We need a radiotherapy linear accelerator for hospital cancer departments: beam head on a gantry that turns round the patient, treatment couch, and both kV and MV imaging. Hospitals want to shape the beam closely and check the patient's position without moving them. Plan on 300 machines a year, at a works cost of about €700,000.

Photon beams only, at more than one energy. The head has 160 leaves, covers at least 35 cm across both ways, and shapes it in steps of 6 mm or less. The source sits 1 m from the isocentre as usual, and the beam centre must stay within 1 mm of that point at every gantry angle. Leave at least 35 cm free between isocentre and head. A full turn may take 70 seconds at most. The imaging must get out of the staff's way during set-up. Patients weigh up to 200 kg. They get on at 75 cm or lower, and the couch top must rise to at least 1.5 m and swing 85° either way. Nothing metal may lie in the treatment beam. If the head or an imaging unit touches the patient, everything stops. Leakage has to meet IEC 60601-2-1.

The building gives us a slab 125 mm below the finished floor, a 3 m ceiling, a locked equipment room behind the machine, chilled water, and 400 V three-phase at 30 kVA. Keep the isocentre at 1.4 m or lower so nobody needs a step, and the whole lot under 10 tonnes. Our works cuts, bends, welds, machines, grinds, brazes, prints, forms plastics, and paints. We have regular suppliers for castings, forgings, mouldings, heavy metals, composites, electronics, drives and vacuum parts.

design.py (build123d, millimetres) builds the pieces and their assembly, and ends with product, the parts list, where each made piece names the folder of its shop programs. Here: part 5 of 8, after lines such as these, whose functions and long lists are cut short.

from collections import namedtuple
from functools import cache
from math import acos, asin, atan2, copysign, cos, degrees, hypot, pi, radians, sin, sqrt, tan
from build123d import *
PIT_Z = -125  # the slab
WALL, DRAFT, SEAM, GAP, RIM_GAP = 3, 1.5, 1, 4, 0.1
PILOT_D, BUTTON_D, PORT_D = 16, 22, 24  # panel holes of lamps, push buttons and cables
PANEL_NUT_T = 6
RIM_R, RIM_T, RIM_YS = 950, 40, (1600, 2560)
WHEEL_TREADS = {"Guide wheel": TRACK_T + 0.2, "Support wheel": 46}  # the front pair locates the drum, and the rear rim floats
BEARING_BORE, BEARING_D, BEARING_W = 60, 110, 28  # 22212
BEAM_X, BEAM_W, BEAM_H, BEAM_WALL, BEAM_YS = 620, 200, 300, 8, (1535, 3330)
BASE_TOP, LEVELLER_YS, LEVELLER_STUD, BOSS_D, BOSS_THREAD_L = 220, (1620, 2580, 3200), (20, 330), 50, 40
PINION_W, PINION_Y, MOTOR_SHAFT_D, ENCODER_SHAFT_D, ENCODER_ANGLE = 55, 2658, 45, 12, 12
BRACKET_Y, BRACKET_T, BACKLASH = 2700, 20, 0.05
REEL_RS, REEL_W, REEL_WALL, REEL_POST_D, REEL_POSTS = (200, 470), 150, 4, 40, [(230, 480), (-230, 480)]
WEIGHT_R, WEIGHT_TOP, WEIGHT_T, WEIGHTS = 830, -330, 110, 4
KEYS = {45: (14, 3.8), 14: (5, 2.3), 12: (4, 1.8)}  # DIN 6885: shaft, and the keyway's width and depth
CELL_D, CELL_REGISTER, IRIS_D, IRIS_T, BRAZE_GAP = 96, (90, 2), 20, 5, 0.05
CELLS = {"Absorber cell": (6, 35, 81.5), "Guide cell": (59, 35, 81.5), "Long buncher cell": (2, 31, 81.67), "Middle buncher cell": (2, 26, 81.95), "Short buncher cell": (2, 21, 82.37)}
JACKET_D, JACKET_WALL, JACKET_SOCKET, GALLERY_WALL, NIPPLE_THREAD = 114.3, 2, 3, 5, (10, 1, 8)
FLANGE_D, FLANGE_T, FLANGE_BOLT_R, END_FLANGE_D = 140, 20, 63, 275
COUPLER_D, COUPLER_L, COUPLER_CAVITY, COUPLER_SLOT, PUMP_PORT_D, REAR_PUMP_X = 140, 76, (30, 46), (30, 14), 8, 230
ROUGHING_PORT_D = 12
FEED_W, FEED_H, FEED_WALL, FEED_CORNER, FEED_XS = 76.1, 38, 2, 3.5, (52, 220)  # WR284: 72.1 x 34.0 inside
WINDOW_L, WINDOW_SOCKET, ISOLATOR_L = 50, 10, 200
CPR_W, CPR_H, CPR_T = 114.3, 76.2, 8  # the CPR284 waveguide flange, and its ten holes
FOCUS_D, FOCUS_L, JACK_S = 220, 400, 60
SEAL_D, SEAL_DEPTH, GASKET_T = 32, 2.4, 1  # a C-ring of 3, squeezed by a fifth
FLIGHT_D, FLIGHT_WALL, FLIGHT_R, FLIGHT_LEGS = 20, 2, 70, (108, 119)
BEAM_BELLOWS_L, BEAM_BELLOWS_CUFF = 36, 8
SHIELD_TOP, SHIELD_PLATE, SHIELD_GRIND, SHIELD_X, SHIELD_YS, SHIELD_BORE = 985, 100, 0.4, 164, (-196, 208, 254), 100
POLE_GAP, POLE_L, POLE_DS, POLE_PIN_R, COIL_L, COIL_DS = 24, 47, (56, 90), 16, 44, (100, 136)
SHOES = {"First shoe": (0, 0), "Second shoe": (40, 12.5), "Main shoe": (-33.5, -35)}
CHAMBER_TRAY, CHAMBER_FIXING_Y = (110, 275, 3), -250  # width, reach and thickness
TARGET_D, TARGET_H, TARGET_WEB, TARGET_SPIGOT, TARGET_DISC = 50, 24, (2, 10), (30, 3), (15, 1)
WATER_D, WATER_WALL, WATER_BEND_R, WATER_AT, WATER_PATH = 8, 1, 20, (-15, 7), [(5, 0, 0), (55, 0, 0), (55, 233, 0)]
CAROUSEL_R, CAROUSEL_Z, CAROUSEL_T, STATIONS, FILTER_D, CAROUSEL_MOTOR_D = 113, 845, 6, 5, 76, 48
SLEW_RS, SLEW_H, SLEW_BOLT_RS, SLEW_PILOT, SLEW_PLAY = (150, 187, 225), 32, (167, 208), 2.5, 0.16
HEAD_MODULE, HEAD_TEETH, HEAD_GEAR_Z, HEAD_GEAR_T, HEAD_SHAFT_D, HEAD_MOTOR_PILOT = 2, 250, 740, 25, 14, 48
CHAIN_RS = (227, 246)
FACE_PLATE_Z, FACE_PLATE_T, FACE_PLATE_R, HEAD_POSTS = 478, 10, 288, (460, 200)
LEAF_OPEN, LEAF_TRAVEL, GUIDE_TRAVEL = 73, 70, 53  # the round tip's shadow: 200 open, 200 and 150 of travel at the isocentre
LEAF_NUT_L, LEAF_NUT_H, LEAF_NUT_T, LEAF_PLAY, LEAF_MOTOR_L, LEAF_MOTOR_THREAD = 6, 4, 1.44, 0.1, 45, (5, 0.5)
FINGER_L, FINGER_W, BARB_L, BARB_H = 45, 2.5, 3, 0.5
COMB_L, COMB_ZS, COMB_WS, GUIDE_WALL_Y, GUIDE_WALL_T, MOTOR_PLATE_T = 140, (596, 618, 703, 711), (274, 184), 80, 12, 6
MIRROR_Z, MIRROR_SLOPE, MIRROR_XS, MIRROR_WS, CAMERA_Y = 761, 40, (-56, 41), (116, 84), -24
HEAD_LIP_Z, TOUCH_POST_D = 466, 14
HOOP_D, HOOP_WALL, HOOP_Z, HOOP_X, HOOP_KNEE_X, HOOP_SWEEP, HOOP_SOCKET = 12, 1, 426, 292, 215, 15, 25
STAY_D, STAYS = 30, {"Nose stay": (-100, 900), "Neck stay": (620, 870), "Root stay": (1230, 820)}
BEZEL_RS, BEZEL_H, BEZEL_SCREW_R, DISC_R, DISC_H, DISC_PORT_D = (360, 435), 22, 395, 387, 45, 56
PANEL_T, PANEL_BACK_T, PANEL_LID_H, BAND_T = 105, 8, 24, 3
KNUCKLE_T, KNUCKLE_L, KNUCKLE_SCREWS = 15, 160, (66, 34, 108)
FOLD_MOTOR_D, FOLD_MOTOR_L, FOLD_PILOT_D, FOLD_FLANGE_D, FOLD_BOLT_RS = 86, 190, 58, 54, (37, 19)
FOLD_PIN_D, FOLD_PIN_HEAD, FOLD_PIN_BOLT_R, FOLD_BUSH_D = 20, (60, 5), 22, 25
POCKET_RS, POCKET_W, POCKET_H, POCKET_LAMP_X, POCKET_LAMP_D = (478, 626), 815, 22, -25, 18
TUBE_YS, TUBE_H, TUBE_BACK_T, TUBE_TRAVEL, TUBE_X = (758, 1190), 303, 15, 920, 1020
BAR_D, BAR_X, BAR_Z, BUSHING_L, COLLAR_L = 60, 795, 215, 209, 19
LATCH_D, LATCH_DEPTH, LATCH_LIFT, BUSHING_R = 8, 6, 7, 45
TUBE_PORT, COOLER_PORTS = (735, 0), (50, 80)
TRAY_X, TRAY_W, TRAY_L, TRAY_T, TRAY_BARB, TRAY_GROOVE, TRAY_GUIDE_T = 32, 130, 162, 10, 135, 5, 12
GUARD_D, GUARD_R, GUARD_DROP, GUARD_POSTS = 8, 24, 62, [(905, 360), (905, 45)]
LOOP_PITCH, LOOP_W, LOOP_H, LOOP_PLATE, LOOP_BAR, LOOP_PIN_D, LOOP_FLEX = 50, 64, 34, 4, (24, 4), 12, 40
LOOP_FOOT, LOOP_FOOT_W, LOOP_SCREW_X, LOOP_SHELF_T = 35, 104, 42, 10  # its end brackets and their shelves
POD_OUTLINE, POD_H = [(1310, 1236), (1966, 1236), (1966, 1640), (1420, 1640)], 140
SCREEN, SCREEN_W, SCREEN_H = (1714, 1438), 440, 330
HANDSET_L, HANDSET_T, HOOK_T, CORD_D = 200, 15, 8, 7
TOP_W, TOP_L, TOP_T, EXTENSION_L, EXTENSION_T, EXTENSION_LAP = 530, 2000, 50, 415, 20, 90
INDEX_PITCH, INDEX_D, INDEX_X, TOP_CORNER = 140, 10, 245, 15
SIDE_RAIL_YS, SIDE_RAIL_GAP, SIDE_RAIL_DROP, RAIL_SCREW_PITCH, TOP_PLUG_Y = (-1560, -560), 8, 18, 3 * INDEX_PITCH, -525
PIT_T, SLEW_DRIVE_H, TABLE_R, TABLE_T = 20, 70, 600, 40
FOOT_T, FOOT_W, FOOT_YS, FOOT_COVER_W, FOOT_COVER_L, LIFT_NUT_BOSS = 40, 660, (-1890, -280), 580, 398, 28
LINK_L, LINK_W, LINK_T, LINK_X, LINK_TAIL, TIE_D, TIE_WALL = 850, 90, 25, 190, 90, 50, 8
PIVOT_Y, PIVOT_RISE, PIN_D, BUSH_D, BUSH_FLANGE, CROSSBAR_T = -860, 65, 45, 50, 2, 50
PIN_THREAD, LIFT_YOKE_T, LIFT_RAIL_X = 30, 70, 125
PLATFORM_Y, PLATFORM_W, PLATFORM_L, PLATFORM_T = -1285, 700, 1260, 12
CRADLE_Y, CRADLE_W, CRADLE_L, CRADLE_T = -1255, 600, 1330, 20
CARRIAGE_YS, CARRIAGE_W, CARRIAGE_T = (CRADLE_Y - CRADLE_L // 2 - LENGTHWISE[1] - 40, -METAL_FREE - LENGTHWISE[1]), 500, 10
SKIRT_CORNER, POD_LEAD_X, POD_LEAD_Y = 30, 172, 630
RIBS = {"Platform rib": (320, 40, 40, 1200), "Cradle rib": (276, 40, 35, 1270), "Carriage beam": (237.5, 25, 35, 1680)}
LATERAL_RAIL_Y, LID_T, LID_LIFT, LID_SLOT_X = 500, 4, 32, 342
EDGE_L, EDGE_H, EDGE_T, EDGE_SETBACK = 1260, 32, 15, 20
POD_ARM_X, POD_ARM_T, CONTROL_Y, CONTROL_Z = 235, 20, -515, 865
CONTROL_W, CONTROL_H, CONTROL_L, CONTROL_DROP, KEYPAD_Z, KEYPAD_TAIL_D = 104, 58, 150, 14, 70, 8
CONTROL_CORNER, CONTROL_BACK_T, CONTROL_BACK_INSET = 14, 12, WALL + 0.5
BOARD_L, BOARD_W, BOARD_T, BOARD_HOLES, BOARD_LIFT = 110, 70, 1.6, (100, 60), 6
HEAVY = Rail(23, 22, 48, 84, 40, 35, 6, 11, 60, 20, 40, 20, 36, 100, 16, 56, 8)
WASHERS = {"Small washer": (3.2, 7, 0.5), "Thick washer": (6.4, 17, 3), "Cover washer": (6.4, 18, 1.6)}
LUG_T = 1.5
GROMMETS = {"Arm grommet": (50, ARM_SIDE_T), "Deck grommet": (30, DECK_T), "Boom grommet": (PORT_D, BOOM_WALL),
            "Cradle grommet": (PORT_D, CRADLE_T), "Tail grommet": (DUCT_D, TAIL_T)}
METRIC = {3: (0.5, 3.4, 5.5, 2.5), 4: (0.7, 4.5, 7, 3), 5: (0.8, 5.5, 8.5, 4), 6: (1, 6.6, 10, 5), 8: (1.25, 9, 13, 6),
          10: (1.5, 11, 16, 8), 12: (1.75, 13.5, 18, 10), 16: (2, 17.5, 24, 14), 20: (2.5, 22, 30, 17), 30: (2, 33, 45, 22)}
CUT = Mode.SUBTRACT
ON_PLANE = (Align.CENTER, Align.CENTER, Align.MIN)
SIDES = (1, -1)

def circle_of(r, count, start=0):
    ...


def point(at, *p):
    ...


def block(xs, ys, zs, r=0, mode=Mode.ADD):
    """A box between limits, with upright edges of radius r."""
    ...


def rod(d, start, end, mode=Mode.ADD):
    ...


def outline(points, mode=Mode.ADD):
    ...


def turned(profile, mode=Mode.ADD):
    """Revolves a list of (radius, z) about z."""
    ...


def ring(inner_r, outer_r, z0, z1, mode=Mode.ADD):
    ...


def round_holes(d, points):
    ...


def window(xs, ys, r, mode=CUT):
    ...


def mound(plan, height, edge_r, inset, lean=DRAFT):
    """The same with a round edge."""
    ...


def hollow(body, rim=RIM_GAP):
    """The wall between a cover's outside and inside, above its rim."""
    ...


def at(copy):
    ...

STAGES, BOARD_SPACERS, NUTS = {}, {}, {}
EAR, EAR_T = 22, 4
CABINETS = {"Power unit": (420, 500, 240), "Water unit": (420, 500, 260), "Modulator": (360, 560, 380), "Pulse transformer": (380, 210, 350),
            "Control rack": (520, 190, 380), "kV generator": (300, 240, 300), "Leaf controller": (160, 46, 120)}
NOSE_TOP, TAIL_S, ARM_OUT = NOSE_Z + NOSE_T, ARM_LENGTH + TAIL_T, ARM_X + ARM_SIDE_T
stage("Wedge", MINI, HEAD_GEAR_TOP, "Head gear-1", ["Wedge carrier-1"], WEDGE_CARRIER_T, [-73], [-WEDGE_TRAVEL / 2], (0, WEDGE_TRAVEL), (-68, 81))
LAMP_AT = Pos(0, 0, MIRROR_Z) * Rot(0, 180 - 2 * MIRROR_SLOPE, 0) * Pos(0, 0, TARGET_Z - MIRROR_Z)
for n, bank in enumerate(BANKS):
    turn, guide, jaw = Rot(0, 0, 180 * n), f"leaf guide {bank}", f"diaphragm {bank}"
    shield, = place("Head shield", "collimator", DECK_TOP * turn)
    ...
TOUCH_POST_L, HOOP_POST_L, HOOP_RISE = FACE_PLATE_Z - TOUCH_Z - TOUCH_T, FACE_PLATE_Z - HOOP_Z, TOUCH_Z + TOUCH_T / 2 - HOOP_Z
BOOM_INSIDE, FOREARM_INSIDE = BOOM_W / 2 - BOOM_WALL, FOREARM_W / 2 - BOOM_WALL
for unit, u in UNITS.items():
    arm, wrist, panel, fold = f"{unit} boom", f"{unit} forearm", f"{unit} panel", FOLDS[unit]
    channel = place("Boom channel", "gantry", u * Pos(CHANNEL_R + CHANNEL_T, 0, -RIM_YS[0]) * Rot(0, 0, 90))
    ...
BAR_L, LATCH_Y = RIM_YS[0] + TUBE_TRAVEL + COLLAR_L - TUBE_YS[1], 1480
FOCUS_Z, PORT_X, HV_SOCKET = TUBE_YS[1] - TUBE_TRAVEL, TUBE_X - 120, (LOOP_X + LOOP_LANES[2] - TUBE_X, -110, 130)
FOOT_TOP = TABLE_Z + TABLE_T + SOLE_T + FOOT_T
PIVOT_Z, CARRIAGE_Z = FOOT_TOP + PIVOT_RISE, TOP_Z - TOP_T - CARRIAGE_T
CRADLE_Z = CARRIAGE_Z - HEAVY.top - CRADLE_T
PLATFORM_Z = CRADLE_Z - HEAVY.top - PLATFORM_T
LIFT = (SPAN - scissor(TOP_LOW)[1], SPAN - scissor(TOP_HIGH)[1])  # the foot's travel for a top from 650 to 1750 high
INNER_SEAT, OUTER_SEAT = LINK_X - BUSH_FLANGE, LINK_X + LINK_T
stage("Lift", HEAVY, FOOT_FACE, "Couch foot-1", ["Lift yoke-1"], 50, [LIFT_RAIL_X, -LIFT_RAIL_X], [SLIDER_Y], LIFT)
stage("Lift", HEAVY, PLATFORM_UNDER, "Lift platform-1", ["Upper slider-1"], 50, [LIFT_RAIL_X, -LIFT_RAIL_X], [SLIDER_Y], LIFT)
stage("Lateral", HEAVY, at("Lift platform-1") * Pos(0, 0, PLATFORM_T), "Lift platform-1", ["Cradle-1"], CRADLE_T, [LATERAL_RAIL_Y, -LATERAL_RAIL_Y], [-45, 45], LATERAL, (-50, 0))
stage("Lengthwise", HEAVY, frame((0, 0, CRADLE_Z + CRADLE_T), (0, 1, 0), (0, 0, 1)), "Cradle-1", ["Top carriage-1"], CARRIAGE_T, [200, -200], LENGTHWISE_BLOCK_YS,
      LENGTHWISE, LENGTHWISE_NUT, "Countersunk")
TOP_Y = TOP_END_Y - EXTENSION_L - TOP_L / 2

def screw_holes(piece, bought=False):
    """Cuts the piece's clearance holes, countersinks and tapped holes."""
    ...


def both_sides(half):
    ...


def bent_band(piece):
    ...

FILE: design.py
def make_lift_yoke():
    with BuildPart() as p:
        with BuildSketch():
            outline(both_sides([(60, -57), (98, -25), (OUTER_SEAT, -25), (OUTER_SEAT, 25), (98, 25), (60, 57)]))
            Circle(33, mode=CUT)
        extrude(amount=LIFT_YOKE_T)
        screw_holes("Lift yoke")
    return p.part


def make_inner_link():
    with BuildPart() as p:
        with BuildSketch():
            SlotCenterToCenter(LINK_L, LINK_W)
            round_holes(BUSH_D, [(LINK_L / 2, 0)])
        extrude(amount=LINK_T)
        screw_holes("Inner link")
    return p.part


def make_outer_link():
    with BuildPart() as p:
        with BuildSketch():
            with Locations((LINK_TAIL / 2, 0)):
                SlotCenterToCenter(LINK_L + LINK_TAIL, LINK_W)
            round_holes(BUSH_D, [(k * LINK_L / 2, 0) for k in (-1, 0, 1)])
        extrude(amount=LINK_T)
    return p.part


def tie_tube(half):
    with BuildPart() as p:
        ring(TIE_D / 2 - TIE_WALL, TIE_D / 2, -half, half)
    return p.part


def make_inner_tie():
    return tie_tube(INNER_SEAT + BUSH_FLANGE)


def make_outer_tie():
    return tie_tube(OUTER_SEAT + BUSH_FLANGE)


def make_lift_platform():
    with BuildPart() as p:
        with BuildSketch():
            RectangleRounded(PLATFORM_W, PLATFORM_L, SKIRT_CORNER)
            window((-100, 100), (290, 350), 25)
        extrude(amount=PLATFORM_T)
        screw_holes("Lift platform")
    return p.part


def make_cradle():
    with BuildPart() as p:
        with BuildSketch():
            RectangleRounded(CRADLE_W, CRADLE_L, SKIRT_CORNER)
            window((-100, 60), (360, 420), 25)
            round_holes(PORT_D, [(side * POD_LEAD_X, POD_LEAD_Y) for side in SIDES])
        extrude(amount=CRADLE_T)
        screw_holes("Cradle")
    return p.part


def make_platform_skirt():
    return bent_band("Platform skirt")


def beam_notch():
    """From x, to x and up from z: where a carriage beam passes the cradle's skirt."""
    x, w, h, _ = RIBS["Carriage beam"]
    return x - w / 2 - 3, x + w / 2 + 3, CARRIAGE_Z - h - CRADLE_Z - 3


def make_cradle_skirt():
    inner, outer, z = beam_notch()
    with BuildPart() as p:
        add(bent_band("Cradle skirt"))
        for xs in ((inner, outer), (-outer, -inner)):
            block(xs, (-CRADLE_L, CRADLE_L), (z, 100), mode=CUT)
    return p.part


def make_platform_lid():
    with BuildPart() as p:
        with BuildSketch():
            RectangleRounded(PLATFORM_W - SEAM, PLATFORM_L - SEAM, SKIRT_CORNER)
            for y, w in ((LATERAL_RAIL_Y, HEAVY.block_w), (-LATERAL_RAIL_Y, HEAVY.block_w), (0, HEAVY.motor_d)):
                window((-LID_SLOT_X, LID_SLOT_X), (y - w / 2 - 2, y + w / 2 + 2), 2)
            window((-300, 260), (392, 446), 10)  # the cradle's cables
        extrude(amount=LID_T)
        screw_holes("Platform lid")
    return p.part


def rib_bar(piece):
    with BuildPart() as p:
        _, w, h, length = RIBS[piece]
        Box(w, length, h, align=ON_PLANE)
        screw_holes(piece)
    return p.part


def make_platform_rib():
    return rib_bar("Platform rib")


def make_cradle_rib():
    return rib_bar("Cradle rib")


def make_carriage_beam():
    return rib_bar("Carriage beam")


def make_pod_arm():
    top = CRADLE_Z - CONTROL_Z
    with BuildPart() as p:
        with BuildSketch() as s:
            outline([(-115, top), (-77, top), (-77, 28), (35, 28), (35, -2), (-115, -2)])
            fillet([v for v in s.vertices() if v.Y < top], 12)
        extrude(amount=POD_ARM_T / 2, both=True)
        screw_holes("Pod arm")
    return p.part


def make_top_carriage():
    with BuildPart() as p:
        with BuildSketch():
            RectangleRounded(CARRIAGE_W, CARRIAGE_YS[1] - CARRIAGE_YS[0], 20)
        extrude(amount=CARRIAGE_T)
        screw_holes("Top carriage")
    return p.part


TOP_INDEX = [(side * INDEX_X, TOP_L / 2 - 105 - k * INDEX_PITCH) for side in SIDES for k in range(14)]
EXTENSION_INDEX = [(side * INDEX_X, 35 + k * INDEX_PITCH) for side in SIDES for k in range(3)]


def make_couch_top():
    with BuildPart() as p:
        with BuildSketch():
            RectangleRounded(TOP_W, TOP_L, TOP_CORNER)
            round_holes(INDEX_D, TOP_INDEX)
        extrude(amount=TOP_T)
        block((-TOP_W, TOP_W), (TOP_L / 2 - EXTENSION_LAP, TOP_L), (TOP_T - EXTENSION_T, TOP_T), mode=CUT)
        for side in SIDES:  # round plugs ahead of the side rails
            rod(22, *((side * (TOP_W / 2 + x), TOP_PLUG_Y - TOP_Y, TOP_T - SIDE_RAIL_DROP) for x in (0, 1.5)))
        screw_holes("Couch top", True)
    return p.part


def make_top_extension():
    with BuildPart() as p:
        with BuildSketch() as s:
            window((-TOP_W / 2, TOP_W / 2), (0.2 - EXTENSION_LAP, EXTENSION_L), 0, Mode.ADD)
            fillet(s.vertices().group_by(Axis.Y)[-1], TOP_CORNER)
            round_holes(INDEX_D, EXTENSION_INDEX)
        extrude(amount=EXTENSION_T)
        screw_holes("Top extension", True)
    return p.part


def make_side_rail():
    with BuildPart() as p:
        with BuildSketch():
            SlotOverall(SIDE_RAIL_YS[1] - SIDE_RAIL_YS[0], 25)  # the 25 x 10 accessory rail of ISO 19054
        extrude(amount=10)
        screw_holes("Side rail")
    return p.part


@cache
def control_body(inset):
    with BuildSketch() as plan:
        RectangleRounded(CONTROL_W, CONTROL_H, CONTROL_CORNER)
    return mound(plan.sketch, CONTROL_L, 8, inset)


def make_control_back():
    with BuildPart() as p:
        with BuildSketch():
            RectangleRounded(CONTROL_W, CONTROL_H, CONTROL_CORNER)
            offset(amount=-CONTROL_BACK_INSET)
            window((-13, 13), (-CONTROL_H, -8), 5)
        extrude(amount=CONTROL_BACK_T)
        screw_holes("Control back")
    return p.part


def make_control_pod(drilled=True):
    with BuildPart() as p:
        hollow(control_body, 0)
        rod(BUTTON_D, (0, 0, 0), (0, 0, CONTROL_L), CUT)
        if drilled:
            rod(KEYPAD_TAIL_D, (0, 0, KEYPAD_Z), (0, CONTROL_H, KEYPAD_Z), CUT)
            screw_holes("Control pod")
    return p.part


# ---------------------------------------------------------------- bought parts, by their outsides

def make_screw(head, d, length):
    _, _, head_d, key = METRIC[d]
    r = d / 2
    top = {"Cap": [(r, 0), (head_d / 2, 0), (head_d / 2, d)], "Button": [(r, 0), (0.9 * d, 0), (0.9 * d, 0.15 * d), (0.45 * d, 0.55 * d)],
           "Countersunk": [(r, -0.62 * d), (1.12 * d, 0)], "Set": [(r, 0)]}[head]
    with BuildPart() as p:
        turned([(0, -length), (r, -length), *top, (0, top[-1][1])])
        with BuildSketch(Plane.XY.offset(top[-1][1])):
            RegularPolygon(key / 2 if head == "Cap" else 0.3 * d, 6, major_radius=False)
        extrude(amount=-0.45 * d, mode=CUT)
    return p.part


def make_weight_bolt():
    return make_screw("Cap", 20, WEIGHTS * WEIGHT_T + RIM_T)


def make_lap_screw():
    return make_screw("Countersunk", 10, 40)


def make_dowel(d, length):
    return revolved([(0, 0), (0.4 * d, 0), (d / 2, 0.1 * d), (d / 2, length - 0.1 * d), (0.4 * d, length), (0, length)])


def make_levelling_foot():
    (d, length), height = LEVELLER_STUD, BASE_TOP - BEAM_H - PIT_Z
    with BuildPart() as p:
        turned([(0, -length), (d / 2, -length), (d / 2, height - 8), (50, height - 6), (50, height), (0, height)])
        with BuildSketch(Plane.XY.offset(5)):
            RegularPolygon(15, 6, major_radius=False)
        extrude(amount=height - 10)
    return p.part


def make_lock_nut():
    with BuildPart() as p:
        with BuildSketch():
            RegularPolygon(15, 6, major_radius=False)
            Circle(LEVELLER_STUD[0] / 2, mode=CUT)
        extrude(amount=18)
    return p.part


def sleeve(bore, d, length, piece=None):
    with BuildPart() as p:
        ring(bore / 2, d / 2, 0, length)
        if piece:
            screw_holes(piece, True)
    return p.part


def revolved(profile, piece=None):
    with BuildPart() as p:
        turned(profile)
        if piece:
            screw_holes(piece, True)
    return p.part


def keyed_shaft(d, z0, z1, key_zs):
    width, depth = KEYS[d]
    with BuildPart() as p:
        rod(d, (0, 0, z0), (0, 0, z1))
        block((0, d / 2 + depth - 0.3), (0.02 - width / 2, width / 2 - 0.02), key_zs)
    return p.part


def make_wheel_bearing_outer():
    return sleeve(86, BEARING_D, BEARING_W)


def make_wheel_bearing_inner():
    return sleeve(BEARING_BORE, 85.9, BEARING_W)


def make_gantry_gearmotor():
    with BuildPart() as p:
        block((-98, 98), (-98, 98), (-15, 0), 18)
        turned([(0, 8), (68, 8), (68, -15), (88, -15), (88, -150), (62, -150), (62, -205), (0, -205)])  # planetary gearbox
        block((-45, 45), (-45, 45), (-360, -205), 10)  # servo motor
        turned([(0, -360), (42, -360), (42, -405), (30, -405), (30, -435), (0, -435)])  # brake and encoder
        block((-65, -45), (-16, 16), (-350, -270), 4)
        rod(MOTOR_SHAFT_D + 0.1, (0, 0, -80), (0, 0, 8), CUT)
        screw_holes("Gantry gearmotor", True)
    return p.part


def make_gantry_motor_shaft():
    seat = BRACKET_Y - PINION_Y
    return keyed_shaft(MOTOR_SHAFT_D, -79.9, seat + PINION_W, (seat, seat + PINION_W))


def make_gantry_encoder():
    with BuildPart() as p:
        block((-46, 46), (-46, 46), (-6, 0), 8)
        rod(76, (0, 0, -6), (0, 0, -66))
        rod(ENCODER_SHAFT_D + 0.1, (0, 0, -40), (0, 0, 0), CUT)
        screw_holes("Gantry encoder", True)
    return p.part


def make_gantry_encoder_shaft():
    seat = BRACKET_Y - PINION_Y
    return keyed_shaft(ENCODER_SHAFT_D, -39.9, seat + 30, (seat, seat + 30))


def make_collimator_gearmotor():
    with BuildPart() as p:
        block((-35, 35), (-35, 35), (0, 8), 6)
        rod(HEAD_MOTOR_PILOT, (0, 0, -4), (0, 0, 0))
        turned([(0, 8), (28, 8), (28, 70), (22, 70), (22, 150), (25, 150), (25, 180), (0, 180)])
        rod(HEAD_SHAFT_D + 0.1, (0, 0, -4), (0, 0, 40), CUT)
        screw_holes("Collimator gearmotor", True)
    return p.part


def make_collimator_motor_shaft():
    end = HEAD_GEAR_Z + 2 - NOSE_TOP
    return keyed_shaft(HEAD_SHAFT_D, end, 39.9, (end, end + HEAD_GEAR_T))


def make_carousel_motor():
    end = CAROUSEL_Z + CAROUSEL_T + 14.1 - SHIELD_TOP
    with BuildPart() as p:
        block((-35, 35), (-35, 35), (0, 6), 6)
        rod(CAROUSEL_MOTOR_D, (0, 0, end), (0, 0, 30))
        rod(16.1, (0, 0, end), (0, 0, end + 36), CUT)
        screw_holes("Carousel motor", True)
    return p.part


def make_carousel_hub():
    return revolved([(0, 0), (22, 0), (22, 14), (8, 14), (8, 50), (0, 50)], "Carousel hub")


def make_slewing_ring_outer():
    r = SLEW_RS[1] + 0.05
    return revolved([(r, 0), (SLEW_RS[2], 0), (SLEW_RS[2], SLEW_H + SLEW_PILOT), (r, SLEW_H + SLEW_PILOT), (r, 21), (r + 6, 15), (r, 9)], "Slewing ring outer")


def make_slewing_ring_inner():
    r = SLEW_RS[1]
    return revolved([(SLEW_RS[0], -SLEW_PILOT), (r, -SLEW_PILOT), (r, 12), (r + 6, 18), (r, 24), (r, SLEW_H), (SLEW_RS[0], SLEW_H)], "Slewing ring inner")


def make_cable_reel_trough():
    r, lip = REEL_RS[1], REEL_W - REEL_WALL - 1
    return revolved([(0, 0), (r, 0), (r, lip), (r - REEL_WALL, lip), (r - REEL_WALL, REEL_WALL), (100, REEL_WALL), (100, 22), (0, 22)], "Cable reel trough")


def make_cable_reel_tray():
    with BuildPart() as p:
        with BuildSketch(Plane.XY.offset(REEL_W)):
            Circle(REEL_RS[1])
            for x, y in REEL_POSTS:
                SlotCenterPoint((0.9 * x, 0.9 * y), (x, y), 70)
        extrude(amount=-REEL_WALL)
        ring(REEL_RS[0] - REEL_WALL, REEL_RS[0], REEL_WALL + 1, REEL_W)
        screw_holes("Cable reel tray", True)
    return p.part


def make_cable_loop_trough():
    return sleeve(2 * CHAIN_RS[0], 2 * CHAIN_RS[1], -17.4, "Cable loop trough")


def make_cable_loop_tray():
    return sleeve(2 * CHAIN_RS[0], 2 * CHAIN_RS[1], 17.4, "Cable loop tray")


def make_slew_drive():
    with BuildPart() as p:
        turned([(400, 0), (482, 0), (482, 20), (442, 20), (442, 64), (400, 64), (400, 45), (410, 35), (400, 25)])
        block((-140, 140), (420, 530), (0, 66), 12)  # worm
        rod(62, (140, 497, 34), (270, 497, 34))  # gearmotor
        screw_holes("Slew drive", True)
    return p.part


def make_slew_drive_ring():
    return revolved([(325, 5), (399.9, 5), (399.9, 25), (409.9, 35), (399.9, 45), (399.9, SLEW_DRIVE_H), (325, SLEW_DRIVE_H)], "Slew drive ring")


def make_lift_drive():
    end = LIFT[0] - LIFT[1] - LIFT_YOKE_T - 2 * LIFT_NUT_BOSS
    with BuildPart() as p:
        block((-102, 102), (-PIVOT_RISE, 20 - PIVOT_RISE), (0, 160))
        block((-60, 60), (-55, 58), (0, 160), 10)  # thrust bearings and gearbox
        block((-50, 50), (-50, 50), (160, 330), 10)  # servo motor
        rod(84, (0, 0, 330), (0, 0, 385))  # brake and encoder
        rod(40, (0, 0, end), (0, 0, 0))
        rod(56, (0, 0, end - 15), (0, 0, end))
        screw_holes("Lift drive", True)
    return p.part


def make_lift_nut():
    tail = -LIFT_YOKE_T - LIFT_NUT_BOSS
    return revolved([(20.05, tail), (32, tail), (32, 0), (55, 0), (55, 15), (30, 15), (30, LIFT_NUT_BOSS), (20.05, LIFT_NUT_BOSS)], "Lift nut")


def make_link_bush():
    length, r = LINK_T + BUSH_FLANGE, PIN_D / 2 + 0.05
    seat = BUSH_D / 2 + 0.03
    return revolved([(r, 0.1), (BUSH_D / 2 + 5, 0.1), (BUSH_D / 2 + 5, BUSH_FLANGE), (seat, BUSH_FLANGE), (seat, length), (r, length)])


def make_link_pin():
    length = LINK_T + BUSH_FLANGE + 0.1
    with BuildPart() as p:
        turned([(0, -LINK_T), (PIN_THREAD / 2, -LINK_T), (PIN_THREAD / 2, 0), (PIN_D / 2, 0), (PIN_D / 2, length), (PIN_D / 2 + 6, length), (PIN_D / 2 + 6, length + 12), (0, length + 12)])
        with BuildSketch(Plane.XY.offset(length + 12)):
            RegularPolygon(8.5, 6, major_radius=False)
        extrude(amount=-9, mode=CUT)
    return p.part


def make_bellows():
    folds, height = 12, PLATFORM_Z - FOOT_TOP
    with BuildPart() as p:
        for cloth, mode in ((0, Mode.ADD), (1.5, CUT)):
            for k in range(2 * folds + 1):
                out = 60 * (1 - k % 2) - 2 * cloth
                with BuildSketch(Plane.XY.offset(height * k / (2 * folds))):
                    Rectangle(524 + out, 1134 + out)
            loft(ruled=True, mode=mode)
    return p.part


def rail_section(size, play):
    half, waist = size.w / 2 + play, size.h / 8
    return both_sides([(half, -play), (half, 3 * waist), (half - waist, 4 * waist), (half - waist, 5 * waist), (half, 6 * waist), (half, size.h + play)])


def profile_rail(name):
    unit = STAGES[name][0]
    with BuildPart() as p:
        with BuildSketch(Plane.YZ):
            outline(rail_section(unit.size, 0))
        extrude(amount=unit.rail_l / 2, both=True)
        screw_holes(f"{name} rail", True)
    return p.part


def rail_block(name):
    size = STAGES[name][0].size
    with BuildPart() as p:
        with BuildSketch(Plane.YZ):
            window((-size.block_w / 2, size.block_w / 2), (size.h / 4, size.top), 0, Mode.ADD)
            outline(rail_section(size, 0.04), CUT)
        extrude(amount=size.block_l / 2, both=True)
        screw_holes(f"{name} block", True)
    return p.part


def screw_drive(name):
    """A spindle between two bearing blocks, with gearmotor, brake and encoder in line."""
    size, travel = STAGES[name][0].size, STAGES[name][0].travel
    near, far, half = travel[0] - size.nut_l / 2, travel[1] + size.nut_l / 2, size.motor_d / 2
    with BuildPart() as p:
        for x in (near - size.end_l, far):
            block((x, x + size.end_l), (-half, half), (0, size.axis + half))
            block((x, x + size.end_l), (-size.foot / 2 - size.screw - 1, size.foot / 2 + size.screw + 1), (0, size.screw))
        rod(size.spindle, (near, 0, size.axis), (far, 0, size.axis))
        for d, share in ((size.motor_d - 1, 0.75), (size.motor_d - 5, 1)):
            rod(d, (far + size.end_l, 0, size.axis), (far + size.end_l + share * size.motor_l, 0, size.axis))
        screw_holes(f"{name} drive", True)
    return p.part

def drive_nut(name):
    size = STAGES[name][0].size
    xs = (-size.nut_l / 2, size.nut_l / 2)
    with BuildPart() as p:
        if size is not HEAVY:
            block(xs, (-9, 9), (size.axis - 9, size.axis + 9))
            block(xs, (-25, 0), (8, size.top))
        else:
            block(xs, (-18, 18), (4, size.top))
        rod(size.spindle + 0.08, (xs[0], 0, size.axis), (xs[1], 0, size.axis), CUT)
        screw_holes(f"{name} nut", True)
    return p.part


def make_wedge_rail():
    return profile_rail("Wedge")


def make_wedge_block():
    return rail_block("Wedge")


def make_wedge_drive():
    return screw_drive("Wedge")


def make_wedge_nut():
    return drive_nut("Wedge")


def make_guide_rail():
    return profile_rail("Guide")


def make_guide_block():
    return rail_block("Guide")


def make_guide_drive():
    return screw_drive("Guide")


def make_guide_nut():
    return drive_nut("Guide")


def make_diaphragm_rail():
    return profile_rail("Diaphragm")


def make_diaphragm_block():
    return rail_block("Diaphragm")


def make_diaphragm_drive():
    return screw_drive("Diaphragm")


def make_diaphragm_nut():
    return drive_nut("Diaphragm")


def make_reach_rail():
    return profile_rail("Reach")


def make_reach_block():
    return rail_block("Reach")


def make_reach_drive():
    return screw_drive("Reach")


def make_reach_nut():
    return drive_nut("Reach")


def make_shift_rail():
    return profile_rail("Shift")


def make_shift_block():
    return rail_block("Shift")


def make_shift_drive():
    return screw_drive("Shift")


def make_shift_nut():
    return drive_nut("Shift")


def make_lift_rail():
    return profile_rail("Lift")


def make_lift_block():
    return rail_block("Lift")


def make_lateral_rail():
    return profile_rail("Lateral")


def make_lateral_block():
    return rail_block("Lateral")


def make_lateral_drive():
    return screw_drive("Lateral")


def make_lateral_nut():
    return drive_nut("Lateral")


def make_lengthwise_rail():
    return profile_rail("Lengthwise")


def make_lengthwise_block():
    return rail_block("Lengthwise")


def make_lengthwise_drive():
    return screw_drive("Lengthwise")


def make_lengthwise_nut():
    return drive_nut("Lengthwise")


def make_leaf_motor():
    end, back = -LEAF_TRAVEL - BARB_L - LEAF_NUT_L, MOTOR_PLATE_T + LEAF_MOTOR_L
    with BuildPart() as p:
        for d, x0, x1 in ((LEAF_NUT_T, end - 2, end), (1.2, end, 0), (LEAF_NUT_T, -BARB_L, 0), (LEAF_MOTOR_THREAD[0], 0, MOTOR_PLATE_T), (8, MOTOR_PLATE_T, back)):
            rod(d, (x0, 0, 0), (x1, 0, 0))
        for zs in ((-4, -3.5), (3.5, 4)):  # flats for a tubular key
            block((back - 4, back), (-4, 4), zs, mode=CUT)
    return p.part


def make_leaf_nut():
    with BuildPart() as p:
        block((-LEAF_NUT_L, 0), (-LEAF_NUT_T / 2, LEAF_NUT_T / 2), (-LEAF_NUT_H / 2, LEAF_NUT_H / 2))
        rod(1.25, (-LEAF_NUT_L, 0, 0), (0, 0, 0), CUT)
    return p.part


def chassis(piece, depth=None):
    """A bought box's case and ears."""
    w, h, full = CABINETS[piece]
    block((-w / 2 - EAR, w / 2 + EAR), (-h / 2, h / 2), (0, EAR_T))
    block((-w / 2, w / 2), (-h / 2, h / 2), (0, depth or full), 6)
    screw_holes(piece, True)


def make_power_unit():
    with BuildPart() as p:
        chassis("Power unit", 150)
        for k in range(4):  # three servo amplifiers and the 24 V supply
            block((-200 + 100 * k, -115 + 100 * k), (-230, 20), (150, CABINETS["Power unit"][2]), 4)
        for x in (-180, -40):  # the two stop contactors
            block((x, x + 100), (70, 200), (150, 215), 4)
    return p.part


def make_water_unit():
    with BuildPart() as p:
        chassis("Water unit", 110)
        rod(150, (100, -220, 180), (100, 160, 180))  # pump
        block((-180, -40), (-220, 160), (110, CABINETS["Water unit"][2]), 20)  # plate heat exchanger
    return p.part


def make_modulator():
    with BuildPart() as p:
        chassis("Modulator", 220)
        with Locations((50, 0, 220)), GridLocations(110, 105, 2, 5):  # pulse-forming network
            Cylinder(45, 130, align=ON_PLANE)
        rod(90, (-115, -180, 220), (-115, -180, CABINETS["Modulator"][2]))  # thyratron
    return p.part


def make_pulse_transformer():
    with BuildPart() as p:
        chassis("Pulse transformer", 300)
        for x in (-60, 60):
            rod(50, (x, 0, 300), (x, 0, CABINETS["Pulse transformer"][2]))
    return p.part


def make_control_rack():
    with BuildPart() as p:
        chassis("Control rack")
        with Locations((0, -35, CABINETS["Control rack"][2])), GridLocations(40, 0, 12, 1):  # card fronts
            Box(34, 100, 6, align=ON_PLANE)
    return p.part


def make_kv_generator():
    with BuildPart() as p:
        chassis("kV generator")
    return p.part


def make_leaf_controller():
    with BuildPart() as p:
        chassis("Leaf controller")
    return p.part


def guide_coil(piece, z0, z1):
    with BuildPart() as p:
        ring(FLANGE_D / 2 + 0.1, FOCUS_D / 2, z0, z1)
        for x, y in circle_of(1, 3):
            rod(12, (x * (FLANGE_D / 2 + 20), y * (FLANGE_D / 2 + 20), FLANGE_T / 2), (x * FOCUS_D, y * FOCUS_D, FLANGE_T / 2), CUT)
        screw_holes(piece, True)
    return p.part


def make_focus_coil():
    return guide_coil("Focus coil", -FOCUS_L / 2, FOCUS_L / 2)


def make_steering_coil():
    return guide_coil("Steering coil", 1, 110)


def make_slalom_coil():
    return sleeve(POLE_DS[0] + 0.2, COIL_DS[0], COIL_L)


def make_main_coil():
    return sleeve(POLE_DS[1] + 0.2, COIL_DS[1], COIL_L)


def make_electron_gun():
    return revolved([(10, 0), (COUPLER_D / 2, 0), (COUPLER_D / 2, 12), (34, 12), (34, 45), (26, 50), (26, 95), (12, 100), (12, 110), (0, 110), (0, 20), (10, 12)], "Electron gun")


def waveguide_bore(xs):
    """The inside of a WR284 run along x, at the feed's height over the tail plate."""
    mid, w, h = FLANGE_T + COUPLER_L / 2, FEED_W / 2 - FEED_WALL, FEED_H / 2 - FEED_WALL
    block(xs, (-w, w), (mid - h, mid + h), mode=CUT)


def make_feed_window():
    with BuildPart() as p:
        block((-CPR_W / 2, CPR_W / 2), (-CPR_H / 2, CPR_H / 2), (0, CPR_T), 6)
        block((-42, 42), (-23, 23), (0, WINDOW_L), 6)
        for zs in ((0, 18), (22, WINDOW_L)):  # either side of the ceramic
            block((FEED_WALL - FEED_W / 2, FEED_W / 2 - FEED_WALL), (FEED_WALL - FEED_H / 2, FEED_H / 2 - FEED_WALL), zs, mode=CUT)
        with BuildSketch(Plane.XY.offset(WINDOW_L)):
            RectangleRounded(FEED_W + 0.2, FEED_H + 0.2, FEED_CORNER)
        extrude(amount=-WINDOW_SOCKET, mode=CUT)
        screw_holes("Feed window", True)
    return p.part


def make_isolator():
    mid = FLANGE_T + COUPLER_L / 2
    with BuildPart() as p:
        block((10, 190), (-88, 88), (0, 6), 6)
        block((0, ISOLATOR_L), (-62, 62), (6, mid + 45), 4)
        rod(70, (100, 0, mid), (100, 0, 230))  # water load
        rod(14, (170, 40, mid), (170, 40, mid + 70))  # gas valve
        waveguide_bore((0, ISOLATOR_L))
        screw_holes("Isolator", True)
    return p.part


def make_magnetron():
    mid = FLANGE_T + COUPLER_L / 2
    with BuildPart() as p:
        block((20, 250), (-138, 138), (0, 6), 6)
        for ys in ((-112, -50), (50, 112)):  # electromagnet
            block((70, 230), ys, (6, 150), 16)
        rod(110, (150, -50, mid + 10), (150, 50, mid + 10))
        block((0, CPR_T), (-CPR_W / 2, CPR_W / 2), (mid - CPR_H / 2, mid + CPR_H / 2))
        block((0, 130), (-FEED_W / 2, FEED_W / 2), (mid - FEED_H / 2, mid + FEED_H / 2))
        rod(44, (150, 0, mid), (150, 0, 200))
        rod(40, (150, 0, mid + 10), (250, 0, mid + 10))  # tuner
        waveguide_bore((0, 80))
        screw_holes("Magnetron", True)
    return p.part


def make_rear_ion_pump():
    mid = FLANGE_T + COUPLER_L / 2
    with BuildPart() as p:
        block((-40, 40), (-75, 75), (0, 4), 6)
        block((-40, 40), (-52, 52), (0, 80), 8)
        for d, inside in ((14, 0), (PUMP_PORT_D - 0.1, 8)):
            rod(d, (0, 0, mid), (REAR_PUMP_X - COUPLER_D / 2 + inside, 0, mid))
        rod(PUMP_PORT_D - 2, (0, 0, mid), (REAR_PUMP_X, 0, mid), CUT)
        screw_holes("Rear ion pump", True)
    return p.part


def make_front_ion_pump():
    port = at("Front ion pump-1").inverse() * at("Exit flange-1")
    with BuildPart() as p:
        block((-75, 75), (-40, 40), (0, 4), 6)
        block((-52, 52), (-40, 40), (0, 70), 8)
        for d, inside in ((14, 0), (PUMP_PORT_D - 0.1, 8)):
            rod(d, point(port, 0, FLANGE_D / 2 - inside, FLANGE_T / 2), point(port, 0, 160, FLANGE_T / 2))
        rod(20, point(port, 0, 85, FLANGE_T / 2), point(port, 0, 125, FLANGE_T / 2))  # bellows
        rod(PUMP_PORT_D - 2, point(port, 0, 0, FLANGE_T / 2), point(port, 0, 165, FLANGE_T / 2), CUT)
        screw_holes("Front ion pump", True)
    return p.part


def make_roughing_valve():
    stub, port_z = ROUGHING_PORT_D / 2 - BRAZE_GAP, 45
    with BuildPart() as p:
        turned([(5, -8), (stub, -8), (stub, 0), (9, 0), (9, 25), (17, 25), (17, 85), (0, 85), (0, port_z + 9), (5, port_z + 9)])
        with BuildSketch(Plane.XY.offset(85)):  # the spindle takes a torque wrench
            RegularPolygon(6.5, 6, major_radius=False)
        extrude(amount=10)
        for d, y0, y1 in ((20, 10, 37), (30, 37, 40)):  # ISO-KF 16 flange
            rod(d, (0, y0, port_z), (0, y1, port_z))
        rod(16, (0, 0, port_z), (0, 40, port_z), CUT)
    return p.part


def make_beam_bellows():
    r, cuff, end = FLIGHT_D / 2, BEAM_BELLOWS_L - BEAM_BELLOWS_CUFF, BEAM_BELLOWS_L
    folds = [(16 if k % 2 else 12, 3 + 2 * k) for k in range(13)]
    return revolved([(r - FLIGHT_WALL, -4), (r, -4), (r, 0), (12, 0), *folds, (12, end), (r + BRAZE_GAP, end), (r + BRAZE_GAP, cuff), (r - FLIGHT_WALL, cuff)])


def make_target_disc():
    with BuildPart() as p:
        Cylinder(TARGET_DISC[0] / 2, TARGET_DISC[1], align=ON_PLANE)
    return p.part


def hose_tail(z):
    turned([(3, z), (4, z), (4, z + 8), (4.5, z + 8), (4, z + 13), (4.5, z + 13), (3.8, z + 18), (3, z + 18)])


def make_hose_nipple():
    with BuildPart() as p:
        with BuildSketch():
            RegularPolygon(7, 6, major_radius=False)
            Circle(3, mode=CUT)
        extrude(amount=6)
        ring(3, NIPPLE_THREAD[0] / 2, -NIPPLE_THREAD[2], 0)
        hose_tail(6)
    return p.part


def make_hose_elbow():
    with BuildPart() as tail:
        hose_tail(6)
    with BuildPart() as p:
        block((-6, 6), (-8, 14), (-6, 6), 2)
        add(Pos(0, 8) * tail.part)
        rod(WATER_D + 2 * BRAZE_GAP, (0, -8, 0), (0, 0, 0), CUT)
        rod(6, (0, 0, 0), (0, 11.5, 0), CUT)
        rod(5.8, (0, 8, 0), (0, 8, 6), CUT)
    return p.part


def make_ion_chamber():
    w, reach, t = CHAMBER_TRAY
    with BuildPart() as p:
        block((-w / 2, w / 2), (-reach, w / 2), (0, t), 10)
        turned([(0, t), (54, t), (54, 14), (44, 14), (44, 12), (0, 12)])
        block((-40, 40), (-reach, 12 - reach), (t, 14), 2)  # handle, with the socket
        block((-10, 10), (-SLEW_BOLT_RS[1] - 12, -75), (0, t), 8, CUT)  # passes a screw of the slewing ring
        screw_holes("Ion chamber", True)
    return p.part


def make_field_mirror():
    film = Plane(Pos(0, 0, MIRROR_Z - HEAD_GEAR_Z) * Rot(0, -MIRROR_SLOPE, 0))
    (low, high), (wide, narrow) = (x / cos(radians(MIRROR_SLOPE)) for x in MIRROR_XS), (w / 2 for w in MIRROR_WS)
    with BuildPart() as p:
        with BuildSketch(film):
            outline([(low, -wide), (high, -narrow), (high, narrow), (low, wide)])
        extrude(amount=1)
        for side in SIDES:
            block((-57, -13), sorted((side * 56, side * 111)), (-3, 0))
            block((-57, -13), sorted((side * 56, side * 59)), (-27, 0))
        screw_holes("Field mirror", True)
    return p.part


def optic(piece):
    lens = Pos(-LAMP_AT.position.X, 0, -HEAD_GEAR_Z) * LAMP_AT
    with BuildPart() as p:
        block((-28, 40), (-11, 11), (-3, 0), 3)
        block((10, 40), (-11, 11), (-33, 0), 3)
        rod(14, lens.position, point(lens, 0, 0, 14))
        screw_holes(piece, True)
    return p.part


def make_leaf_camera():
    return optic("Leaf camera")


def make_field_lamp():
    return optic("Field lamp")


def make_touch_post():
    return revolved([(0, -FACE_PLATE_T), (2.5, -FACE_PLATE_T), (2.5, 0), (TOUCH_POST_D / 2, 0), (TOUCH_POST_D / 2, TOUCH_POST_L), (0, TOUCH_POST_L)], "Touch post")


def rod_clip(d, z):
    """The open jaw at the end of a post, along x."""
    rod(d, (-d - 2, 0, z), (d + 2, 0, z), CUT)
    block((-d - 2, d + 2), (-d / 2, d / 2), (z, z + d), mode=CUT)


def make_hoop_post():
    r, jaw_r, neck, tip = TOUCH_POST_D / 2, HOOP_D / 2 + 3, HOOP_POST_L - HOOP_D, HOOP_POST_L + 4
    with BuildPart() as p:
        turned([(0, -FACE_PLATE_T), (2.5, -FACE_PLATE_T), (2.5, 0), (r, 0), (r, neck), (jaw_r, neck + 2), (jaw_r, tip), (0, tip)])
        rod_clip(HOOP_D, HOOP_POST_L)
    return p.part


def make_small_washer():
    return sleeve(*WASHERS["Small washer"])


def make_thick_washer():
    return sleeve(*WASHERS["Thick washer"])


def make_cover_washer():
    return sleeve(*WASHERS["Cover washer"])


def lipped_sleeve(piece):
    d, wall = GROMMETS[piece]
    r = d / 2
    return revolved([(r - 1.8, -wall - 3), (r - 0.5, -wall - 3), (r + 0.8, -wall - 0.1), (r, -wall - 0.1), (r, 0), (r + 2, 0), (r + 2, 1.5), (r - 1.8, 1.5)])


def make_arm_grommet():
    return lipped_sleeve("Arm grommet")


def make_tail_grommet():
    return lipped_sleeve("Tail grommet")


def make_deck_grommet():
    return lipped_sleeve("Deck grommet")


def make_boom_grommet():
    return lipped_sleeve("Boom grommet")


def make_cradle_grommet():
    return lipped_sleeve("Cradle grommet")


def make_cord_grip():
    return revolved([(CORD_D / 2, -25), (PILOT_D / 2, -25), (PILOT_D / 2, 0), (11, 0), (11, 3), (9, 4), (CORD_D / 2 + 1, 4), (CORD_D / 2, 0)])


def make_grip_nut():
    return sleeve(PILOT_D, PILOT_D + 8, PANEL_NUT_T)


def make_rivet_nut():
    return revolved([(2, -10), (3, -10), (3, 0), (3.4, 0), (3.4, 0.2), (2, 0.2)])


def make_earth_lug():
    with BuildPart() as p:
        ring(3.2, 6.5, 0, LUG_T)
        block((5, 24), (-4, 4), (0, LUG_T))
        block((11, 24), (-4, 4), (0, 8))
    return p.part


def make_flange_seal():
    return sleeve(SEAL_D - 6.2, SEAL_D - 0.2, SEAL_DEPTH)


def make_feed_gasket():
    with BuildPart() as p:
        with BuildSketch():
            RectangleRounded(CPR_W, CPR_H, 6)
            Rectangle(FEED_W - 2 * FEED_WALL, FEED_H - 2 * FEED_WALL, mode=CUT)
        extrude(amount=GASKET_T)
        screw_holes("Feed gasket", True)
    return p.part


def make_board_spacer():
    return sleeve(3.2, 6, BOARD_LIFT)


def make_cover_spacer():
    return sleeve(4.3, 15, BEZEL_H - WALL)


def make_lid_spacer():
    return sleeve(5.3, 12, LID_LIFT)


def make_safety_edge():
    with BuildPart() as p:
        block((-EDGE_L / 2, EDGE_L / 2), (-8, EDGE_H - 8), (0, EDGE_T))
        fillet(p.edges().filter_by(Axis.X).group_by(Axis.Z)[-1], 2)
        screw_holes("Safety edge", True)
    return p.part


def make_rail_spacer():
    return sleeve(8.4, 18, SIDE_RAIL_GAP)


def make_detector():
    with BuildPart() as p:
        for ys in ((-300, -240), (240, 300)):
            block((-220, 220), ys, (0, EAR_T))
        for ys in ((-275, -240), (240, 275)):
            block((-220, 220), ys, (0, 40))
        block((-275, 275), (-275, 275), (40, 84), 12)
        block((-205, 205), (-205, 205), (81, 84), mode=CUT)  # the active area, 410 square
        screw_holes("Detector", True)
    return p.part


def make_fold_gearmotor():
    r, pilot_r, waist = FOLD_MOTOR_D / 2, FOLD_PILOT_D / 2, -FOLD_MOTOR_L / 2
    return revolved([(0, -FOLD_MOTOR_L), (25, -FOLD_MOTOR_L), (25, waist), (r, waist), (r, 0), (pilot_r, 0), (pilot_r, KNUCKLE_T - 1), (pilot_r - 1, KNUCKLE_T),
                     (20.05, KNUCKLE_T), (20.05, 0), (0, 0)], "Fold gearmotor")


def make_fold_flange():
    r, neck = FOLD_FLANGE_D / 2, BOOM_INSIDE - FOREARM_INSIDE + 0.1
    return revolved([(0, neck - KNUCKLE_T), (20, neck - KNUCKLE_T), (20, neck), (r, neck), (r, -1), (r - 1, 0), (0, 0)], "Fold flange")


def make_fold_bush():
    r, seat = FOLD_PIN_D / 2, FOLD_BUSH_D / 2 + 0.02
    return revolved([(r, 0), (seat - 0.5, 0), (seat, 0.5), (seat, KNUCKLE_T), (16, KNUCKLE_T), (16, KNUCKLE_T + BUSH_FLANGE), (r, KNUCKLE_T + BUSH_FLANGE)])


def make_pilot_lamp():
    return revolved([(0, -25), (PILOT_D / 2, -25), (PILOT_D / 2, 0), (12, 0), (12, 3), (8, 7), (0, 7)])


def make_pocket_lamp():
    return revolved([(0, -25), (PILOT_D / 2, -25), (PILOT_D / 2, 0), (POCKET_LAMP_D / 2, 0), (POCKET_LAMP_D / 2, 5), (5, 7), (0, 7)])


def make_panel_button():
    return revolved([(0, -30), (BUTTON_D / 2, -30), (BUTTON_D / 2, 0), (17, 0), (16, 4), (13, 4), (13, 7), (0, 8)])


def make_panel_post():
    height = PANEL_T - PANEL_BACK_T - WALL
    return revolved([(0, 0), (9, 0), (9, height - 30), (5, height - 30), (5, height - 3), (14, height - 3), (14, height), (0, height)], "Panel post")


def make_lamp_nut():
    return sleeve(PILOT_D, PILOT_D + 6, PANEL_NUT_T)


def make_button_nut():
    return sleeve(BUTTON_D, BUTTON_D + 8, PANEL_NUT_T)


def make_release_button():
    return revolved([(0, -30), (BUTTON_D / 2, -30), (BUTTON_D / 2, 0), (32, 0), (32, 4), (29, 7), (0, 7)])


def make_stop_button():
    return revolved([(0, -30), (BUTTON_D / 2, -30), (BUTTON_D / 2, 0), (14, 0), (14, 12), (20, 12), (20, 20), (14, 25), (0, 25)])


def make_ball_bushing():
    r = BAR_D / 2 + 0.02
    return revolved([(r, 0), (67, 0), (67, 18), (BUSHING_R, 18), (BUSHING_R, BUSHING_L), (r, BUSHING_L)], "Ball bushing")


def make_stop_collar():
    return sleeve(BAR_D + 0.04, BAR_D + 20, COLLAR_L, "Stop collar")


def make_tube_buffer():
    height = RIM_YS[1] - TUBE_YS[1] - BAR_L
    return revolved([(0, -16), (4, -16), (4, 0), (20, 0), (20, height), (0, height)])


def make_tube_latch():
    r, roof = LATCH_D / 2 + 0.05, 14 + LATCH_LIFT
    return revolved([(r, -12), (8, -12), (8, 0), (14, 0), (14, 40), (0, 40), (0, roof), (6.1, roof), (6.1, 4), (r, 4)])


def make_latch_pin():
    r, tip = LATCH_D / 2, BAR_D / 2 - BUSHING_R - LATCH_DEPTH
    return revolved([(0, tip), (r - 0.5, tip), (r, tip + 0.5), (r, 4), (6, 4), (6, 14), (0, 14)])


def make_x_ray_tube():
    focus = FOCUS_Z - TUBE_BACK_T
    with BuildPart() as p:
        block((-100, 100), (-130, 130), (0, 10), 12)
        turned([(0, 10), (70, 10), (70, 50), (85, 70), (85, 340), (65, 365), (0, 365)])
        block((PORT_X - TUBE_X, -40), (TRAY_GROOVE - TRAY_W / 2, TRAY_W / 2 - TRAY_GROOVE), (focus - 65, focus + 65))
        rod(50, (HV_SOCKET[0], 0, HV_SOCKET[2]), HV_SOCKET)  # high-voltage socket
        block((-65, 65), (55, 135), (25, 165), 8)  # oil pump and water cooler
        for z in COOLER_PORTS:
            rod(10, (-65, 80, z), (-85, 80, z))
        screw_holes("X-ray tube", True)
    return p.part


def chain_plates(inner, pin_z, end_z):
    """The pair of side plates at one end of a chain link: the inner ones carry the pins, and the outer ones of the next link snap over them."""
    x = LOOP_W / 2 - LOOP_PLATE * (1.5 if inner else 0.5)
    for side in SIDES:
        with BuildSketch(Plane.YZ.offset(side * x)) as plate:
            window((-LOOP_H / 2, LOOP_H / 2), sorted((pin_z, end_z)), 0, Mode.ADD)
            with Locations((0, pin_z)):
                Circle(LOOP_H / 2)
            if not inner:
                round_holes(LOOP_PIN_D + 0.2, [(0, pin_z)])
        extrude(plate.sketch, LOOP_PLATE / 2 - 0.05, both=True)
        if inner:
            rod(LOOP_PIN_D, (side * x, 0, pin_z), (side * LOOP_W / 2, 0, pin_z))


def chain_webs(zs):
    for side in SIDES:
        block(sorted((side * LOOP_W / 2, side * (LOOP_W / 2 - 2 * LOOP_PLATE))), (-LOOP_H / 2, LOOP_H / 2), zs)


def make_tube_cable_chain():
    middle, (bar_w, bar_t), half = LOOP_PITCH / 2, LOOP_BAR, LOOP_W / 2 - 2 * LOOP_PLATE
    web = (LOOP_H / 2 + 2, LOOP_PITCH - LOOP_H / 2 - 2)
    with BuildPart() as p:
        chain_webs(web)
        for side in SIDES:
            ys = sorted((side * LOOP_H / 2, side * (LOOP_H / 2 - bar_t)))
            block((-half, half), ys, web)
            block((0.5 - half, half - 0.5), ys, (middle - bar_w / 2, middle + bar_w / 2))
        chain_plates(False, 0, middle)
        chain_plates(True, LOOP_PITCH, middle)
    return p.part


def chain_end(piece, inner):
    with BuildPart() as p:
        with BuildSketch():
            Rectangle(LOOP_FOOT_W, LOOP_H)
            Rectangle(LOOP_W - 4 * LOOP_PLATE, LOOP_H - 2 * LOOP_BAR[1], mode=CUT)
        extrude(amount=LOOP_PLATE)
        chain_webs((0, LOOP_FOOT - LOOP_H / 2 - 2))
        chain_plates(inner, LOOP_FOOT, LOOP_PLATE)
        screw_holes(piece, True)
    return p.part


def make_moving_chain_end():
    return chain_end("Moving chain end", True)


def make_fixed_chain_end():
    return chain_end("Fixed chain end", False)


def make_guard_post():
    with BuildPart() as p:
        rod(18, (0, 0, 0), (0, 0, GUARD_DROP + 4))
        rod_clip(GUARD_D, GUARD_DROP)
        screw_holes("Guard post", True)
    return p.part


def make_monitor():
    with BuildPart() as p:
        block((-SCREEN_W / 2 - 8, SCREEN_W / 2 + 8), (-SCREEN_H / 2 - 8, SCREEN_H / 2 + 8), (85, POD_H - WALL - 0.5), 6)
        block((-170, -50), (-60, 60), (0, 85), 6)
        screw_holes("Monitor", True)
    return p.part


def make_handset_keypad():
    with BuildPart() as p:
        with BuildSketch():
            for y, w, h in ((-50, 17, 34), (-106, 12, 14), (-158, 13, 28)):
                with Locations((0, y)):
                    Ellipse(w, h)
            window((-3, 3), (-160, -50), 0, Mode.ADD)
        extrude(amount=2)
        for y in (-50, -158):  # thumbwheels
            block((-4, 4), (y - 12, y + 12), (2, 6), 2)
    return p.part


def make_control_keypad():
    with BuildPart() as p:
        block((-37, 37), (-52, 52), (0, 2), 12)
        with Locations((0, 0, 2)), GridLocations(40, 34, 2, 3):
            Cylinder(10, 16, align=ON_PLANE)
    return p.part


# ---------------------------------------------------------------- materials, finishes and what is bought

STEEL, S355, ALU, SHEET_ALU, STAINLESS = "mild steel S235", "structural steel S355", "aluminium 6061-T6", "aluminium 5052-H32", "stainless steel 304"
IVORY, GREY, FRAME_PAINT, BLACK = "#ddd8c6 plastic", "#9a958b plastic", "#46607a paint", "#151517 plastic"
MADE = [
    (STEEL, FRAME_PAINT, ["Base beam", "Foot boss", "Wheel cheek", "Drive bracket", "Service shelf", "Cable mast", "Fascia rail", "Fascia upright"]),
    (S355, "#8794a0 paint", ["Front rim", "Rear rim", "Drum shell", "Arm side", "Arm plate", "Bulkhead", "Nose plate", "Tail plate", *STAYS, "Tray stay", "Cover post", "Housing post", "Boom channel",
                             "Reel post", "Weight peg", "Arm cleat", "Tray boss"]),
    (STEEL, "#3b3d42 paint", ["Counterweight", "Target shield", "Head shield", "Magnet yoke", "Couch foot", "Foot sole", "Foot rib", "Lower crossbar"]),
    (STEEL, "#e0b020 paint", ["Nip guard"]),
    (STEEL, "#6d7890 paint", ["Turntable", "Pit plate", "Pit wall", "Floor ring"]),
    (S355, FRAME_PAINT, ["Inner link", "Outer link", "Inner tie", "Outer tie", "Upper crossbar", "Upper slider", "Lift yoke"]),
    (STEEL, "zinc steel", ["Wheel spacer", "Slalom pole", "Main pole", "Head deck", "Wedge", "Diaphragm hanger", "Guide wall", "Aperture plate", "Shield pillar", *SHOES]),
    ("alloy steel 42CrMo4", "steel", ["Lower comb", "Upper comb"]),
    (STEEL, "#d2ccb9 paint", ["Cradle rib", "Carriage beam", "Top carriage"]),
    ("steel C45", "blackened steel", ["Wheel axle", "Axle cup", "Gantry pinion", "Head gear", "Collimator pinion"]),
    ("steel C45", "steel", ["Ring gear"]),
    ("alloy steel 42CrMo4", "blackened steel", [*WHEEL_TREADS]),
    ("hardened shaft steel", "chrome", ["Tube bar"]),
    ("acetal (POM)", "white plastic", ["Cassette tray"]),
    ("copper", "copper", [*list(CELLS)[1:], "Input coupler", "Feed waveguide", "Target", "Water tube"]),
    ("stainless steel 430", "stainless steel", ["Absorber cell"]),
